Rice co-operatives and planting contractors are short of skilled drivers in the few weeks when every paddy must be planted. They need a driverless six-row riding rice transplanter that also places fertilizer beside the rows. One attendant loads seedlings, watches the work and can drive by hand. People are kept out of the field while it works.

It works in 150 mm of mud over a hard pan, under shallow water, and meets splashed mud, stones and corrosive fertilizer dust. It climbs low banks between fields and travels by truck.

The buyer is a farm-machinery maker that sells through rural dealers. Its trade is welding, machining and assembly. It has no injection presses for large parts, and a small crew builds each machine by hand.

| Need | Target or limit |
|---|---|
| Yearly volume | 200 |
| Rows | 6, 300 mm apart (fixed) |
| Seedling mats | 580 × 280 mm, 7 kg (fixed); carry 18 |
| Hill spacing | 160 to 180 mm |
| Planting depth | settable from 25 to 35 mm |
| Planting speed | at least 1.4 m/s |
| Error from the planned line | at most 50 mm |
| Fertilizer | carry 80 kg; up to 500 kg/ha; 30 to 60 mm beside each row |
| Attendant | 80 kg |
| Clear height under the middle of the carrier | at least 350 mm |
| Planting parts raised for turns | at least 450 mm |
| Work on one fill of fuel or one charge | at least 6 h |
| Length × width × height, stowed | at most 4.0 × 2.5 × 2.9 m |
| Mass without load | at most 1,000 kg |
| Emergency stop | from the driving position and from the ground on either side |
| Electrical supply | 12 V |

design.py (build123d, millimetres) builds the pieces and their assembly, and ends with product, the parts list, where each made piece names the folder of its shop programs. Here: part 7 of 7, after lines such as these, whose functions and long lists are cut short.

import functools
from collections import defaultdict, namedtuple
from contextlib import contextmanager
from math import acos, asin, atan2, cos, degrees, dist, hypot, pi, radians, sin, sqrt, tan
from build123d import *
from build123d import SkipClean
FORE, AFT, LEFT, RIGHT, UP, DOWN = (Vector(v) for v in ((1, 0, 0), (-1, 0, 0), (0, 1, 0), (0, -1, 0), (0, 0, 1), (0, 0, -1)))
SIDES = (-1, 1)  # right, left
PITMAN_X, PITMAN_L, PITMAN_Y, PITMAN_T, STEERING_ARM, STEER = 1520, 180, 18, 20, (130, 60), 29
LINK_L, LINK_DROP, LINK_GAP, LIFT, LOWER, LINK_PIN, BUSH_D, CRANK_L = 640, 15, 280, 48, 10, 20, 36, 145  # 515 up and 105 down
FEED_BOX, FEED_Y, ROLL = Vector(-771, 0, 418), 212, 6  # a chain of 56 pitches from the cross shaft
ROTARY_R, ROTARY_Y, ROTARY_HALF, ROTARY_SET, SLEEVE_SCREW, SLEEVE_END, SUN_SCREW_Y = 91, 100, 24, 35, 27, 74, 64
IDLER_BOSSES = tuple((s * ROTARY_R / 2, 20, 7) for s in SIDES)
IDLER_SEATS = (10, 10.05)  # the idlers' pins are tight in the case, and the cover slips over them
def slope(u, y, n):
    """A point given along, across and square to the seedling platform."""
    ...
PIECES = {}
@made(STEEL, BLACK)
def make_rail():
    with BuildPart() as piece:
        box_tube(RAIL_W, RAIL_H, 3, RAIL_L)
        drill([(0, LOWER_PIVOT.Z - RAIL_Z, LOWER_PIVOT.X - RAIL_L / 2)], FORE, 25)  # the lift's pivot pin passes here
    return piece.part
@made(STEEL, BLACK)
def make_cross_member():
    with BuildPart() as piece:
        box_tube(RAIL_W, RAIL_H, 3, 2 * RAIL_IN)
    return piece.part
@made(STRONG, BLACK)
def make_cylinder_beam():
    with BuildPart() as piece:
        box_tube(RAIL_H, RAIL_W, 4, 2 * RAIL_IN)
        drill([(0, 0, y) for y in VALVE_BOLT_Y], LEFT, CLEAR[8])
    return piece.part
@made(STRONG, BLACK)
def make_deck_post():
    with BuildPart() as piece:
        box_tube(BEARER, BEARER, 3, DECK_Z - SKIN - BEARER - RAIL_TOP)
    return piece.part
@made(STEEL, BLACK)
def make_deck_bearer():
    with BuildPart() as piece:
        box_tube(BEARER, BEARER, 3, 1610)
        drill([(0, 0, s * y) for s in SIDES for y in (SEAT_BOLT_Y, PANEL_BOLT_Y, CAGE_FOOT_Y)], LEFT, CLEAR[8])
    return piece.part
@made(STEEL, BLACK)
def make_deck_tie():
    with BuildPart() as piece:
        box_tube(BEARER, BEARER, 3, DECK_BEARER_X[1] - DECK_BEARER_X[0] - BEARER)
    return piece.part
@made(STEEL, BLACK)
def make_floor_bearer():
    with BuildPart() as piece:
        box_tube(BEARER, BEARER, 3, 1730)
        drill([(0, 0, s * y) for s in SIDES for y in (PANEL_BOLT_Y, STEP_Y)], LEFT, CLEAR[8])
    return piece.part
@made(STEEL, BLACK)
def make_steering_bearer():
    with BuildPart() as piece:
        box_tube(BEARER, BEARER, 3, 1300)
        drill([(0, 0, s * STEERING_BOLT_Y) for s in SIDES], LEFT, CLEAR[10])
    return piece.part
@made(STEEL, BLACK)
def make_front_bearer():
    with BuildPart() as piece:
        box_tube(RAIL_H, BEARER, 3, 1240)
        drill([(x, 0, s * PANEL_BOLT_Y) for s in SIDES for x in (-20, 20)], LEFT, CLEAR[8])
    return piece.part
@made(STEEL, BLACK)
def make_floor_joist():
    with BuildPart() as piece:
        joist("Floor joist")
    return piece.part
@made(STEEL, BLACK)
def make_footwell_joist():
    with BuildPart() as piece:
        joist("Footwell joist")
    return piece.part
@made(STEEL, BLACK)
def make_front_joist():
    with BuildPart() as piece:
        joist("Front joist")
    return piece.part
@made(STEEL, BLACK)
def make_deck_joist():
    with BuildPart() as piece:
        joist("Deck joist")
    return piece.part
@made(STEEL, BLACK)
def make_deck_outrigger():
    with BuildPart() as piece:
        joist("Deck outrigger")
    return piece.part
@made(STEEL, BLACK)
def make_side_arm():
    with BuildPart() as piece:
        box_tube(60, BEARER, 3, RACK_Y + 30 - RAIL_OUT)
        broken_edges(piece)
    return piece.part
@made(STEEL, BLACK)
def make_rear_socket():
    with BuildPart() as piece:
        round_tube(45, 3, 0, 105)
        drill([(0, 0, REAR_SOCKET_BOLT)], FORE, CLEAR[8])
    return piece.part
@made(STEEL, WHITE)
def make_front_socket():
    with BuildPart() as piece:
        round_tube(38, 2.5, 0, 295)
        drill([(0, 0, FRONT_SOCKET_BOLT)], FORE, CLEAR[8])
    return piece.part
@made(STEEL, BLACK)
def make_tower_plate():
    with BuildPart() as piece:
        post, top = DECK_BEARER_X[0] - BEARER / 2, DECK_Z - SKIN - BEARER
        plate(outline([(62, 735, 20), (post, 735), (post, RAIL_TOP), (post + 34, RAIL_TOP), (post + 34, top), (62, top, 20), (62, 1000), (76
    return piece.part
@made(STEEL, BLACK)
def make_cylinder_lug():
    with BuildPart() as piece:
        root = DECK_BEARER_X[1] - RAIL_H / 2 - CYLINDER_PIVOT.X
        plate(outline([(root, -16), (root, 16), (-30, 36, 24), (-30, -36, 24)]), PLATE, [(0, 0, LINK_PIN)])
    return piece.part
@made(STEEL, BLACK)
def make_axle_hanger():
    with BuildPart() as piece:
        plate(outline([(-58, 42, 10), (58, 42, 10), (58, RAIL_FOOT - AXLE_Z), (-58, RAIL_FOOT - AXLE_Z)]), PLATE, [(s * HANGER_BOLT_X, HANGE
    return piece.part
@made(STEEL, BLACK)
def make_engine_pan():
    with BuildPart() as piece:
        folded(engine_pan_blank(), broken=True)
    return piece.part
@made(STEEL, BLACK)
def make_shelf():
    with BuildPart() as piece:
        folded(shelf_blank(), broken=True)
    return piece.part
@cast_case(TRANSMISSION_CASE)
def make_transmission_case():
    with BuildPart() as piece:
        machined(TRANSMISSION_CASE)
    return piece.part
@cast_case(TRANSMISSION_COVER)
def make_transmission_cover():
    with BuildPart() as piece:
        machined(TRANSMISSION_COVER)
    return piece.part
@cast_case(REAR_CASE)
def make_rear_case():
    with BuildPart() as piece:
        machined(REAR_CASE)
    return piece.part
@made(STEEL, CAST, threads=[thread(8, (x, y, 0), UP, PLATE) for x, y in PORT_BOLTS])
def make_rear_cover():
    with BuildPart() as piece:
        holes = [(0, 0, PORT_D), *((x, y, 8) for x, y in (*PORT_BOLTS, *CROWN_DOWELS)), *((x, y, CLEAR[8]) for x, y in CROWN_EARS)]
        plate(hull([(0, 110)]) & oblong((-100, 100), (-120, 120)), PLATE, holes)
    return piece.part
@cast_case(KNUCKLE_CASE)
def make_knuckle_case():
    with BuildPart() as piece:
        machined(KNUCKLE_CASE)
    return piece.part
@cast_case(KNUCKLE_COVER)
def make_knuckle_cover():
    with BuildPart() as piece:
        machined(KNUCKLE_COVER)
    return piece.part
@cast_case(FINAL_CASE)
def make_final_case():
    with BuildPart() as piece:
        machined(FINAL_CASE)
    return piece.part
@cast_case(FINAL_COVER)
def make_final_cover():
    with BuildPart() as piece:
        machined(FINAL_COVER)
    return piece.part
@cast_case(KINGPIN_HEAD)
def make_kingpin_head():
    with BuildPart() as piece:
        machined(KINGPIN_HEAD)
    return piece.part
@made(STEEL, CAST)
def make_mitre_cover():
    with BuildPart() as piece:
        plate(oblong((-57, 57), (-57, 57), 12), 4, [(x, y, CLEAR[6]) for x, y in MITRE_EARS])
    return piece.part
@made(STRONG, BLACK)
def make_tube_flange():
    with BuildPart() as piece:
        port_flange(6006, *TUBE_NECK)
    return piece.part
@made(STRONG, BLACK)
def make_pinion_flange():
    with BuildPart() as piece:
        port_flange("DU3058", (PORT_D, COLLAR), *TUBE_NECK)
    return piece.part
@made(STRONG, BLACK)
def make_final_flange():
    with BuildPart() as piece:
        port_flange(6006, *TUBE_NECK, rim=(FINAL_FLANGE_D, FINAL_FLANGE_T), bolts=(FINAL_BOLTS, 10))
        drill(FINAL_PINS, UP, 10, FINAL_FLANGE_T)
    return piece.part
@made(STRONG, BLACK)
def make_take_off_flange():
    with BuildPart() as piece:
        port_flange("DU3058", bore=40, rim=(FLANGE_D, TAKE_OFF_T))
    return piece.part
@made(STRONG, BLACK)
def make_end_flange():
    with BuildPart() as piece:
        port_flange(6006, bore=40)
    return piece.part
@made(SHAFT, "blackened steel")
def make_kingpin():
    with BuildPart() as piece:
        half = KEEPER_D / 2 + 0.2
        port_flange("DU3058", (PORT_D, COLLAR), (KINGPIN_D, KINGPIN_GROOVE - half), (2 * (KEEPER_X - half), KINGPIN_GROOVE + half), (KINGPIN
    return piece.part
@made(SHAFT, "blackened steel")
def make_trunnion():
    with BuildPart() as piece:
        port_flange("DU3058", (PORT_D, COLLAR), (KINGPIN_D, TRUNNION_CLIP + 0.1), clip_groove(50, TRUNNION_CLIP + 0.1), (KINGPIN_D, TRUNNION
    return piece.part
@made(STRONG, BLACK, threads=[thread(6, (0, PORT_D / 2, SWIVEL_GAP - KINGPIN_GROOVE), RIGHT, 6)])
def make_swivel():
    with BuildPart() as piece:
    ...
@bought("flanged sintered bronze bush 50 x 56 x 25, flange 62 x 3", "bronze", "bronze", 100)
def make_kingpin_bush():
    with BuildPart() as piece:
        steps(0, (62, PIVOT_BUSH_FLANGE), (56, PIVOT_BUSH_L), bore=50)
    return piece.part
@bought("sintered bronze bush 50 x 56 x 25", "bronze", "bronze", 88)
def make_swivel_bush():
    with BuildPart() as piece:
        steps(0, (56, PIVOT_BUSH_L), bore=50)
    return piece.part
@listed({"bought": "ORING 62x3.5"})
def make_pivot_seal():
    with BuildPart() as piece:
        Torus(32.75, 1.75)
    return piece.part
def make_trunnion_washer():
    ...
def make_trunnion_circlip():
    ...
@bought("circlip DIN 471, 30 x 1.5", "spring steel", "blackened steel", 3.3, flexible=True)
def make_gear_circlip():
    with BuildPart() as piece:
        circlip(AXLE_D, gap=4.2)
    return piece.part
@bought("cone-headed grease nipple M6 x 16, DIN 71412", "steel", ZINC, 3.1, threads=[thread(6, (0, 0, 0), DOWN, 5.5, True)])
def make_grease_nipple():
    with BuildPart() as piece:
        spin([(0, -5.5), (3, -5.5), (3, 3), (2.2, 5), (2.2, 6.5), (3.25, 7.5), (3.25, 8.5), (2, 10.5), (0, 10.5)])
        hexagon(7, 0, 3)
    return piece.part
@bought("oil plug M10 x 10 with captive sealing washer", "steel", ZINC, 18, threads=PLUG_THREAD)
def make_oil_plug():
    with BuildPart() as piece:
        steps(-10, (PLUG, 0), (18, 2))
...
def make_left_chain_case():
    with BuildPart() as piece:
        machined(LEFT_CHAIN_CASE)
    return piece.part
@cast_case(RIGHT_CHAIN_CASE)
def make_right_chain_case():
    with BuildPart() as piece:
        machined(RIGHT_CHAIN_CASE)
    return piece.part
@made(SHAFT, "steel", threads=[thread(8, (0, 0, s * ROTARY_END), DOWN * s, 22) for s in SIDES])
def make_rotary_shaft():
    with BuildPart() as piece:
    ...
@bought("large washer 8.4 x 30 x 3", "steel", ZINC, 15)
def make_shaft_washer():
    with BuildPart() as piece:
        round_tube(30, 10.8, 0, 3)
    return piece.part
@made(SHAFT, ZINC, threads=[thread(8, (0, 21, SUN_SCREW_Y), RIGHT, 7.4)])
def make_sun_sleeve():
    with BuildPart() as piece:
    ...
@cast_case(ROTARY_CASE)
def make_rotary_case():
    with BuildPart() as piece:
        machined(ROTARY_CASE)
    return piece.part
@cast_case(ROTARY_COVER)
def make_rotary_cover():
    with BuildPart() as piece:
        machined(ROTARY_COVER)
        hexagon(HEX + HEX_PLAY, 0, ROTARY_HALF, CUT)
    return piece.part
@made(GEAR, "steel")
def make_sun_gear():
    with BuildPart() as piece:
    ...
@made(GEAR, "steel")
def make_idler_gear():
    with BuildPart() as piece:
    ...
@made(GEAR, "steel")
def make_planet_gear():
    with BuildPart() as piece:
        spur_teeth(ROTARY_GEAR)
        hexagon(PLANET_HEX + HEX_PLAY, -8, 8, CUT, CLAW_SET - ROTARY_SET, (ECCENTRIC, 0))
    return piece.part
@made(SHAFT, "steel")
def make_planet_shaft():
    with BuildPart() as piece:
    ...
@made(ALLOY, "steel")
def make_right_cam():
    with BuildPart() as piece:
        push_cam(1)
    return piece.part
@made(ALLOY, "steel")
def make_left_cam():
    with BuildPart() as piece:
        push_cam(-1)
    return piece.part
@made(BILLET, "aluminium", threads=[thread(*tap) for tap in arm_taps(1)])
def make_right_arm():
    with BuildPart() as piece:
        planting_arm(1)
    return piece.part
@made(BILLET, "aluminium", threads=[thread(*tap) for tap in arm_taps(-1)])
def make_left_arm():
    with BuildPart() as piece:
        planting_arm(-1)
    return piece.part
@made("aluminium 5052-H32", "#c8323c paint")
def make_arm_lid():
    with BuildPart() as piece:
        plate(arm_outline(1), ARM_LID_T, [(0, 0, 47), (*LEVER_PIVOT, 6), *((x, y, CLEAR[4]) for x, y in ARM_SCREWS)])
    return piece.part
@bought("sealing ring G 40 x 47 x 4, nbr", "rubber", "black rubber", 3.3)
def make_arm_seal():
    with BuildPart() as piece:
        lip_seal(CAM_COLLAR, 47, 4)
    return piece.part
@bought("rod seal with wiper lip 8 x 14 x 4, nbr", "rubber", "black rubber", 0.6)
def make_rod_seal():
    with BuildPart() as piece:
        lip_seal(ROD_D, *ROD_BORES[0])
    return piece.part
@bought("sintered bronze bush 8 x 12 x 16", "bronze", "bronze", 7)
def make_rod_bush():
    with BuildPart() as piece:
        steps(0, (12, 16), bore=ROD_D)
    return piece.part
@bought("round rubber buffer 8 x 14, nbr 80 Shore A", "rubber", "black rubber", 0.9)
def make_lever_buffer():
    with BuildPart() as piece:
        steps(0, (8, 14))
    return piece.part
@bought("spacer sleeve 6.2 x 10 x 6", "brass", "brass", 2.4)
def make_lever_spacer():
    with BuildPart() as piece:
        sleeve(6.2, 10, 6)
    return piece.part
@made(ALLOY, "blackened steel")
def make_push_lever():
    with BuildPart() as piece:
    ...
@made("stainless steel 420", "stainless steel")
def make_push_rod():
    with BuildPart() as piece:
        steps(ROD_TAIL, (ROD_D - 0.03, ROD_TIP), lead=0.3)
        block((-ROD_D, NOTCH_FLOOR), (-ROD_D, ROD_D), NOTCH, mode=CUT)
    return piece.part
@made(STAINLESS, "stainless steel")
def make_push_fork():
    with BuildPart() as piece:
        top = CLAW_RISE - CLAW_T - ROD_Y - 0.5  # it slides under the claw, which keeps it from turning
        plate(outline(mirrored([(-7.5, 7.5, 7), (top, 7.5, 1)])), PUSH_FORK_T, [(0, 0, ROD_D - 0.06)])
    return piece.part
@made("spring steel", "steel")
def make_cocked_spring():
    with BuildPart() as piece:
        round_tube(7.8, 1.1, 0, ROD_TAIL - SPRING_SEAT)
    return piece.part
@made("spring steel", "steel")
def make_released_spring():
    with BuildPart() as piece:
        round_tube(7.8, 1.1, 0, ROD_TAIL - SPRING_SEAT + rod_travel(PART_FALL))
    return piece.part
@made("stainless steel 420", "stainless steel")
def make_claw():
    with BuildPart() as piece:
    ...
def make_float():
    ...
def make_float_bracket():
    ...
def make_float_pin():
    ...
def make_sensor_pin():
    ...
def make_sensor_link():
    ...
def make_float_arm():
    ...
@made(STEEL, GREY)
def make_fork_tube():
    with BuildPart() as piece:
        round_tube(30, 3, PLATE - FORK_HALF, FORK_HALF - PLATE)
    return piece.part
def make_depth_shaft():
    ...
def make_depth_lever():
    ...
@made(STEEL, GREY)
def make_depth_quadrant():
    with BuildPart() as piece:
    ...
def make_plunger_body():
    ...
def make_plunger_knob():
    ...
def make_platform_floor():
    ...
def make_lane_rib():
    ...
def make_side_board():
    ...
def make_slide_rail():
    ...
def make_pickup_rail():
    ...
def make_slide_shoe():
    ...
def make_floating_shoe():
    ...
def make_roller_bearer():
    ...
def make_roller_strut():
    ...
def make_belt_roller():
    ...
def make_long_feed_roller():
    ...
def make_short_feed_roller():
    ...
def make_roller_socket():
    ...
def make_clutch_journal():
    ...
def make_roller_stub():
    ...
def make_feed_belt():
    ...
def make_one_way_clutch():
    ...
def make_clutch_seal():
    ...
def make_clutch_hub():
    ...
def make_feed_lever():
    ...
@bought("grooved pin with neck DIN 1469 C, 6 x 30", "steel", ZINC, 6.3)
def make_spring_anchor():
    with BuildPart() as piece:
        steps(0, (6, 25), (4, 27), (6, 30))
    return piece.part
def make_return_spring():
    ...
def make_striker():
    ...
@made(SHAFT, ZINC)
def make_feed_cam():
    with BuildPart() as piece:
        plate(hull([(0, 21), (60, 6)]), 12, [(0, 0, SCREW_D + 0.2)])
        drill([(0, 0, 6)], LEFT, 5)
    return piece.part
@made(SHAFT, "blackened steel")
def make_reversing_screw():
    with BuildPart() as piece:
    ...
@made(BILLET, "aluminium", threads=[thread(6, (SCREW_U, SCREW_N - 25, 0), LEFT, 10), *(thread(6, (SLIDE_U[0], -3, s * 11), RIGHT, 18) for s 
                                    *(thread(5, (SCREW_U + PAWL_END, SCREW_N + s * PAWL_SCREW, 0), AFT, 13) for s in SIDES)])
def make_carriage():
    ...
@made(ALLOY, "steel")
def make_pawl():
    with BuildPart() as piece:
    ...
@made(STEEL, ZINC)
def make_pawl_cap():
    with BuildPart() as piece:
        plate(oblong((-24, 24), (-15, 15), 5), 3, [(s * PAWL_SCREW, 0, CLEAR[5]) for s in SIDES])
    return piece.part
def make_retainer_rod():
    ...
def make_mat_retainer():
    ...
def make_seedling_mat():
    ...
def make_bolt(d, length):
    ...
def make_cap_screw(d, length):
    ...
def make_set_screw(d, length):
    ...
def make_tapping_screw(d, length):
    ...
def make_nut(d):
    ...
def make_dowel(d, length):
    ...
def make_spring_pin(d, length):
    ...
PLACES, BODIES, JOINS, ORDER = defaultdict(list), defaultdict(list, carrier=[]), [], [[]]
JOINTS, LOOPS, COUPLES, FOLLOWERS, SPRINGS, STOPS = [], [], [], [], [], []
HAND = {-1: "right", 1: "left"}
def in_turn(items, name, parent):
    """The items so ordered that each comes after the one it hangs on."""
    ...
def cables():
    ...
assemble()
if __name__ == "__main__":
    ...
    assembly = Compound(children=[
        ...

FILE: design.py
        *[place * make_float_arm() for place in PLACES["Float arm"]],  # Float arm
        *[place * make_float() for place in PLACES["Float"]],  # Float
        *[place * make_float_bracket() for place in PLACES["Float bracket"]],  # Float bracket
        *[place * make_tapping_screw(4.8, 19) for place in PLACES["Tapping screw 19"]],  # Tapping screw 19
        *[place * make_float_pin() for place in PLACES["Float pin"]],  # Float pin
        *[place * make_small_circlip() for place in PLACES["Small circlip"]],  # Small circlip
        *[place * make_depth_shaft() for place in PLACES["Depth shaft"]],  # Depth shaft
        *[place * make_depth_lever() for place in PLACES["Depth lever"]],  # Depth lever
        *[place * make_dowel(8, 28) for place in PLACES["Dowel 8x28"]],  # Dowel 8x28
        *[place * make_plunger_body() for place in PLACES["Plunger body"]],  # Plunger body
        *[place * make_plunger_knob() for place in PLACES["Plunger knob"]],  # Plunger knob
        *[place * make_star_knob() for place in PLACES["Star knob"]],  # Star knob
        *[place * make_float_sensor() for place in PLACES["Float sensor"]],  # Float sensor
        *[place * make_sensor_lever() for place in PLACES["Sensor lever"]],  # Sensor lever
        *[place * make_tilt_sensor() for place in PLACES["Tilt sensor"]],  # Tilt sensor
        *[place * make_bolt(6, 65) for place in PLACES["Bolt M6x65"]],  # Bolt M6x65
        *[place * make_nut(6) for place in PLACES["Nut M6"]],  # Nut M6
        *[place * make_sensor_link() for place in PLACES["Sensor link"]],  # Sensor link
        *[place * make_sensor_pin() for place in PLACES["Sensor pin"]],  # Sensor pin
        *[place * make_roll_housing() for place in PLACES["Roll housing"]],  # Roll housing
        *[place * make_hitch_plate() for place in PLACES["Hitch plate"]],  # Hitch plate
        *[place * make_hitch_tube() for place in PLACES["Hitch tube"]],  # Hitch tube
        *[place * make_trunnion_washer() for place in PLACES["Trunnion washer"]],  # Trunnion washer
        *[place * make_trunnion_circlip() for place in PLACES["Trunnion circlip"]],  # Trunnion circlip
        *[place * make_spring_rod() for place in PLACES["Spring rod"]],  # Spring rod
        *[place * make_roll_spring() for place in PLACES["Roll spring"]],  # Roll spring
        *[place * make_spring_seat() for place in PLACES["Spring seat"]],  # Spring seat
        *[place * make_roll_actuator() for place in PLACES["Roll actuator"]],  # Roll actuator
        *[place * make_roll_actuator_rod() for place in PLACES["Roll actuator rod"]],  # Roll actuator rod
        *[place * make_bolt(6, 25) for place in PLACES["Bolt M6x25"]],  # Bolt M6x25
        *[place * make_balance_spring() for place in PLACES["Balance spring"]],  # Balance spring
        *[place * make_cardan_yoke() for place in PLACES["Cardan yoke"]],  # Cardan yoke
        *[place * make_cardan_cross() for place in PLACES["Cardan cross"]],  # Cardan cross
        *[place * make_cardan_bar() for place in PLACES["Cardan bar"]],  # Cardan bar
        *[place * make_cardan_tube() for place in PLACES["Cardan tube"]],  # Cardan tube
        *[place * make_pickup_rail() for place in PLACES["Pickup rail"]],  # Pickup rail
        *[place * make_bolt(8, 16) for place in PLACES["Bolt M8x16"]],  # Bolt M8x16
        *[place * make_slide_shoe() for place in PLACES["Slide shoe"]],  # Slide shoe
        *[place * make_cap_screw(8, 40) for place in PLACES["Cap screw M8x40"]],  # Cap screw M8x40
        *[place * make_floating_shoe() for place in PLACES["Floating shoe"]],  # Floating shoe
        *[place * make_platform_floor() for place in PLACES["Platform floor"]],  # Platform floor
        *[place * make_side_board() for place in PLACES["Side board"]],  # Side board
        *[place * make_lane_rib() for place in PLACES["Lane rib"]],  # Lane rib
        *[place * make_slide_rail() for place in PLACES["Slide rail"]],  # Slide rail
        *[place * make_clutch_hub() for place in PLACES["Clutch hub"]],  # Clutch hub
        *[place * make_feed_lever() for place in PLACES["Feed lever"]],  # Feed lever
        *[place * make_striker() for place in PLACES["Striker"]],  # Striker
        *[place * make_one_way_clutch() for place in PLACES["One way clutch"]],  # One way clutch
        *[place * make_clutch_journal() for place in PLACES["Clutch journal"]],  # Clutch journal
        *[place * make_clutch_seal() for place in PLACES["Clutch seal"]],  # Clutch seal
        *[place * make_short_feed_roller() for place in PLACES["Short feed roller"]],  # Short feed roller
        *[place * make_roller_stub() for place in PLACES["Roller stub"]],  # Roller stub
        *[place * make_roller_socket() for place in PLACES["Roller socket"]],  # Roller socket
        *[place * make_long_feed_roller() for place in PLACES["Long feed roller"]],  # Long feed roller
        *[place * make_belt_roller() for place in PLACES["Belt roller"]],  # Belt roller
        *[place * make_feed_belt() for place in PLACES["Feed belt"]],  # Feed belt
        *[place * make_roller_strut() for place in PLACES["Roller strut"]],  # Roller strut
        *[place * make_tapping_screw(4.8, 60) for place in PLACES["Tapping screw 60"]],  # Tapping screw 60
        *[place * make_roller_bearer() for place in PLACES["Roller bearer"]],  # Roller bearer
        *[place * make_return_spring() for place in PLACES["Return spring"]],  # Return spring
        *[place * make_side_guard() for place in PLACES["Side guard"]],  # Side guard
        *[place * make_bolt(8, 40) for place in PLACES["Bolt M8x40"]],  # Bolt M8x40
        *[place * make_front_rim() for place in PLACES["Front rim"]],  # Front rim
        *[place * make_front_spoke() for place in PLACES["Front spoke"]],  # Front spoke
        *[place * make_front_web() for place in PLACES["Front web"]],  # Front web
        *[place * make_wheel_hub() for place in PLACES["Wheel hub"]],  # Wheel hub
        *[place * make_front_gusset() for place in PLACES["Front gusset"]],  # Front gusset
        *[place * make_front_tyre() for place in PLACES["Front tyre"]],  # Front tyre
        *[place * make_spring_pin(10, 55) for place in PLACES["Spring pin 10x55"]],  # Spring pin 10x55
        *[place * make_rear_rim() for place in PLACES["Rear rim"]],  # Rear rim
        *[place * make_rear_spoke() for place in PLACES["Rear spoke"]],  # Rear spoke
        *[place * make_rear_web() for place in PLACES["Rear web"]],  # Rear web
        *[place * make_rear_gusset() for place in PLACES["Rear gusset"]],  # Rear gusset
        *[place * make_rear_tyre() for place in PLACES["Rear tyre"]],  # Rear tyre
        *[place * make_floor() for place in PLACES["Floor"]],  # Floor
        *[place * make_press_nut() for place in PLACES["Press nut"]],  # Press nut
        *[place * make_grommet() for place in PLACES["Grommet"]],  # Grommet
        *[place * make_brake_pedal() for place in PLACES["Brake pedal"]],  # Brake pedal
        *[place * make_speed_lever() for place in PLACES["Speed lever"]],  # Speed lever
        *[place * make_bumper() for place in PLACES["Bumper"]],  # Bumper
        *[place * make_riser() for place in PLACES["Riser"]],  # Riser
        *[place * make_rear_deck() for place in PLACES["Rear deck"]],  # Rear deck
        *[place * make_stop_button() for place in PLACES["Stop button"]],  # Stop button
        *[place * make_stop_button_nut() for place in PLACES["Stop button nut"]],  # Stop button nut
        *[place * make_fuel_cap() for place in PLACES["Fuel cap"]],  # Fuel cap
        *[place * make_floor_mat() for place in PLACES["Floor mat"]],  # Floor mat
        *[place * make_deck_mat() for place in PLACES["Deck mat"]],  # Deck mat
        *[place * make_bolt(8, 60) for place in PLACES["Bolt M8x60"]],  # Bolt M8x60
        *[place * make_riser_mat() for place in PLACES["Riser mat"]],  # Riser mat
        *[place * make_controller_box() for place in PLACES["Controller box"]],  # Controller box
        *[place * make_cable_seal() for place in PLACES["Cable seal"]],  # Cable seal
        *[place * make_controller_board() for place in PLACES["Controller board"]],  # Controller board
        *[place * make_cap_screw(3, 8) for place in PLACES["Cap screw M3x8"]],  # Cap screw M3x8
        *[place * make_controller_lid() for place in PLACES["Controller lid"]],  # Controller lid
        *[place * make_seat_cowl() for place in PLACES["Seat cowl"]],  # Seat cowl
        *[place * make_dash_cowl() for place in PLACES["Dash cowl"]],  # Dash cowl
        *[place * make_instrument_panel() for place in PLACES["Instrument panel"]],  # Instrument panel
        *[place * make_bonnet() for place in PLACES["Bonnet"]],  # Bonnet
        *[place * make_headlamp() for place in PLACES["Headlamp"]],  # Headlamp
        *[place * make_lamp_cover() for place in PLACES["Lamp cover"]],  # Lamp cover
        *[place * make_nose_cap() for place in PLACES["Nose cap"]],  # Nose cap
        *[place * make_centre_pointer() for place in PLACES["Centre pointer"]],  # Centre pointer
        *[place * make_seat() for place in PLACES["Seat"]],  # Seat
        *[place * make_column_tube() for place in PLACES["Column tube"]],  # Column tube
        *[place * make_set_screw(8, 10) for place in PLACES["Set screw M8x10"]],  # Set screw M8x10
        *[place * make_column_shaft() for place in PLACES["Column shaft"]],  # Column shaft
        *[place * make_column_shroud() for place in PLACES["Column shroud"]],  # Column shroud
        *[place * make_steering_stator() for place in PLACES["Steering stator"]],  # Steering stator
        *[place * make_steering_rotor() for place in PLACES["Steering rotor"]],  # Steering rotor
        *[place * make_steering_wheel() for place in PLACES["Steering wheel"]],  # Steering wheel
        *[place * make_cage_foot() for place in PLACES["Cage foot"]],  # Cage foot
        *[place * make_cage_leg() for place in PLACES["Cage leg"]],  # Cage leg
        *[place * make_hopper_base() for place in PLACES["Hopper base"]],  # Hopper base
        *[place * make_cage_hoop() for place in PLACES["Cage hoop"]],  # Cage hoop
        *[place * make_cage_rail() for place in PLACES["Cage rail"]],  # Cage rail
        *[place * make_cage_rod() for place in PLACES["Cage rod"]],  # Cage rod
        *[place * make_meter_motor() for place in PLACES["Meter motor"]],  # Meter motor
        *[place * make_meter_motor_output() for place in PLACES["Meter motor output"]],  # Meter motor output
        *[place * make_bolt(6, 12) for place in PLACES["Bolt M6x12"]],  # Bolt M6x12
        *[place * make_hopper() for place in PLACES["Hopper"]],  # Hopper
        *[place * make_meter_housing() for place in PLACES["Meter housing"]],  # Meter housing
        *[place * make_bolt(6, 20) for place in PLACES["Bolt M6x20"]],  # Bolt M6x20
        *[place * make_fluted_roller() for place in PLACES["Fluted roller"]],  # Fluted roller
        *[place * make_hose_spigot() for place in PLACES["Hose spigot"]],  # Hose spigot
        *[place * make_set_screw(5, 10) for place in PLACES["Set screw M5x10"]],  # Set screw M5x10
        *[place * make_meter_shaft() for place in PLACES["Meter shaft"]],  # Meter shaft
        *[place * make_air_pipe() for place in PLACES["Air pipe"]],  # Air pipe
        *[place * make_bolt(6, 45) for place in PLACES["Bolt M6x45"]],  # Bolt M6x45
        *[place * make_air_pipe_plug() for place in PLACES["Air pipe plug"]],  # Air pipe plug
        *[place * make_blower() for place in PLACES["Blower"]],  # Blower
        *[place * make_hopper_lid() for place in PLACES["Hopper lid"]],  # Hopper lid
        *[place * make_bolt(8, 65) for place in PLACES["Bolt M8x65"]],  # Bolt M8x65
        *[place * make_step_bar() for place in PLACES["Step bar"]],  # Step bar
        *[place * make_step_loop() for place in PLACES["Step loop"]],  # Step loop
        *[place * make_guard_rail() for place in PLACES["Guard rail"]],  # Guard rail
        *[place * make_bolt(8, 70) for place in PLACES["Bolt M8x70"]],  # Bolt M8x70
        *[place * make_rear_post() for place in PLACES["Rear post"]],  # Rear post
        *[place * make_rack_rail() for place in PLACES["Rack rail"]],  # Rack rail
        *[place * make_front_post() for place in PLACES["Front post"]],  # Front post
        *[place * make_tray_arm() for place in PLACES["Tray arm"]],  # Tray arm
        *[place * make_tray() for place in PLACES["Tray"]],  # Tray
        *[place * make_bolt(6, 30) for place in PLACES["Bolt M6x30"]],  # Bolt M6x30
        *[place * make_antenna_bar() for place in PLACES["Antenna bar"]],  # Antenna bar
        *[place * make_antenna_sleeve() for place in PLACES["Antenna sleeve"]],  # Antenna sleeve
        *[place * make_antenna_cap() for place in PLACES["Antenna cap"]],  # Antenna cap
        *[place * make_antenna_bolt() for place in PLACES["Antenna bolt"]],  # Antenna bolt
        *[place * make_antenna() for place in PLACES["Antenna"]],  # Antenna
        *[place * make_receiver() for place in PLACES["Receiver"]],  # Receiver
        *[place * make_bolt(6, 40) for place in PLACES["Bolt M6x40"]],  # Bolt M6x40
        *[place * make_radio_modem() for place in PLACES["Radio modem"]],  # Radio modem
        *[place * make_terminal() for place in PLACES["Terminal"]],  # Terminal
        *[place * make_seedling_mat() for place in PLACES["Seedling mat"]],  # Seedling mat
        *[place * make_retainer_rod() for place in PLACES["Retainer rod"]],  # Retainer rod
        *[place * make_mat_retainer() for place in PLACES["Mat retainer"]],  # Mat retainer
    ])

    ENGINE_DRIVE = ["Engine-1", "Crankshaft-1"]
    product = {
        "name": "Driverless six-row rice transplanter",
        "yearly": 200,

        "pieces": PIECES,
        "bodies": BODIES,
        "joins": JOINS,  # welds are MAG fillets, TIG on stainless steel; bearings' outer rings and dowels have transition fits, listed as pressed
        "joints": in_turn(JOINTS, "moves", "on"),
        "loops": LOOPS,
        "couples": in_turn(COUPLES, "follows", "drive"),
        "followers": FOLLOWERS,
        "springs": SPRINGS,
        "stops": STOPS,
        "rolls": {"along": FORE, "driven_by": "right rear wheel",
                  "wheels": [[f"{HAND[s]} rear wheel", f"Rear tyre-{k}"] for k, s in enumerate(SIDES, 1)]},
        "drives": [
            # 46 N m (52 at most) through 7.07:1 at 85 %, for all four wheels: 3600 N m and 200 degrees a second at the rear ones; the brake is in the hydrostatic unit
            {"joint": "propeller shaft", "by": ENGINE_DRIVE, "rated": 274, "peak": 312, "speed": 2630, "brake": True},
            # rated: the ring motor alone through 18:1; peak: with the gearbox's hydraulic boost
            {"joint": "steer", "by": ["Steering stator-1", "Steering rotor-1"], "rated": 160, "peak": 450, "speed": 27},
            # 22.6 kN of pull on a lever of 121 to 145; the lock valve holds it
            {"joint": "lift", "by": ["Cylinder barrel-1", "Cylinder rod-1"], "rated": 2700, "peak": 3200, "speed": 20, "brake": True},
            # 2000 N on a lever of 192; its screw locks itself, and the springs behind it yield a degree to 35 N m
            {"joint": "planter", "by": ["Roll actuator-1", "Roll actuator rod-1"], "rated": 380, "peak": 380, "speed": 6.5, "brake": True},
            *({"joint": f"{HAND[s]} meter shaft", "by": [f"Meter motor-{k}", f"Meter motor output-{k}"], "rated": 2.4, "peak": 6, "speed": 720} for k, s in enumerate(SIDES, 1)),
        ],
        "tools": [{"on": "Platform floor-1", "at": slope(900, 0, 20), "payload_kg": 30}],  # fills the platform to twelve mats
        # 12 V main rail: 60 Ah battery and 40 A alternator, 60 A fuse; the starter and the earth have 25 mm2 leads, and the fan (7 A) a thermostat at the alternator.
        # 12 V control rail: 6 mm2 pair to J1 of the controller, behind the 40 A relay K1, which the key switch pulls in; with the key out nothing draws current.
        # 5 V rail: the controller's regulator, 1 A, for its processor, the CAN driver and the Hall sensors.
        # 12 V drive rail: behind a second relay, K2, which holds itself in through the three stop buttons in series and a switch of the processor. Only the panel's
        #   reset button pulls it in again. When it drops, the fuel solenoid stops the engine too. Every outlet has its own fuse on the board.
        # On the drive rail, with drivers and encoders of their own on the CAN bus: steering motor (8 A peak), swash-plate actuator (5 A), roll actuator (8 A),
        #   two meter motors (5 A each), each on its own cable of the loom.
        #   These are peaks; planting with the lamps on draws about 28 A in all. The brake falls in at neutral, or when the engine stops.
        # Switched low-side by the controller: lift valve up and down (2 A), planting clutch (2.5 A), two side clutches (2 A, through the planting clutch's cable),
        #   fuel solenoid (1 A), head lamps (3 A), two blowers (3.3 A each, on cores of their own in the meter motors' cables).
        # On the control rail and the CAN bus: instrument panel (its key switch also works the starter), tilt and float sensors, terminal; the terminal feeds the receiver, and this the modem and both antennas.
        # Analogue inputs: brake pedal, speed lever.
        "cables": cables(),
        "order": ORDER[0],
        "show": [
            {"move": {"propeller shaft": 2380, "right meter shaft": 360, "left meter shaft": 360, "steer": 0, "lift": 0, "planter": 0}, "seconds": 3, "steady": True},
            {"move": {"lift": LIFT - 1, "planter": 0}, "seconds": 1.5},
            {"move": {"steer": STEER, "planter": ROLL - 1, "lift": LIFT - 1}, "seconds": 1},
            {"move": {"steer": 0, "planter": 0, "lift": 0}, "seconds": 1.5},
        ],
        "carries": [{"on": ["Seat-1"], "newtons": 800}, *({"on": [f"Hopper-{k}"], "newtons": 400} for k in (1, 2)), *({"on": [f"Tray-{k}"], "newtons": 70} for k in range(1, 7))],
        "tolerances": {
            # the idler pins stand in blind seats, which are bored in one set-up with the planets' seats
            **{piece: {"general": "ISO 2768-mK", "datums": [[0, 33, 0], *([s * ROTARY_R, 0, 12] for s in SIDES)],
                       "features": [{"at": [x, 0, 13], "d": d, "size": "H7", "position": 0.03} for x, _, _ in IDLER_BOSSES]}
               for piece, d in zip(("Rotary case", "Rotary cover"), IDLER_SEATS)},
            # the halves of a case are screwed together over mandrels in their bores, and the dowel holes are reamed through both
            "together": [*([f"{name} case", f"{name} cover"] for name in ("Transmission", "Knuckle", "Rear", "Final", "Feed", "Rotary")), ["Left chain case", "Right chain case"],
                         ["Final flange", "Final case"]],
        },
        "spec": {"grams": 877000, "volts": 12},
    }
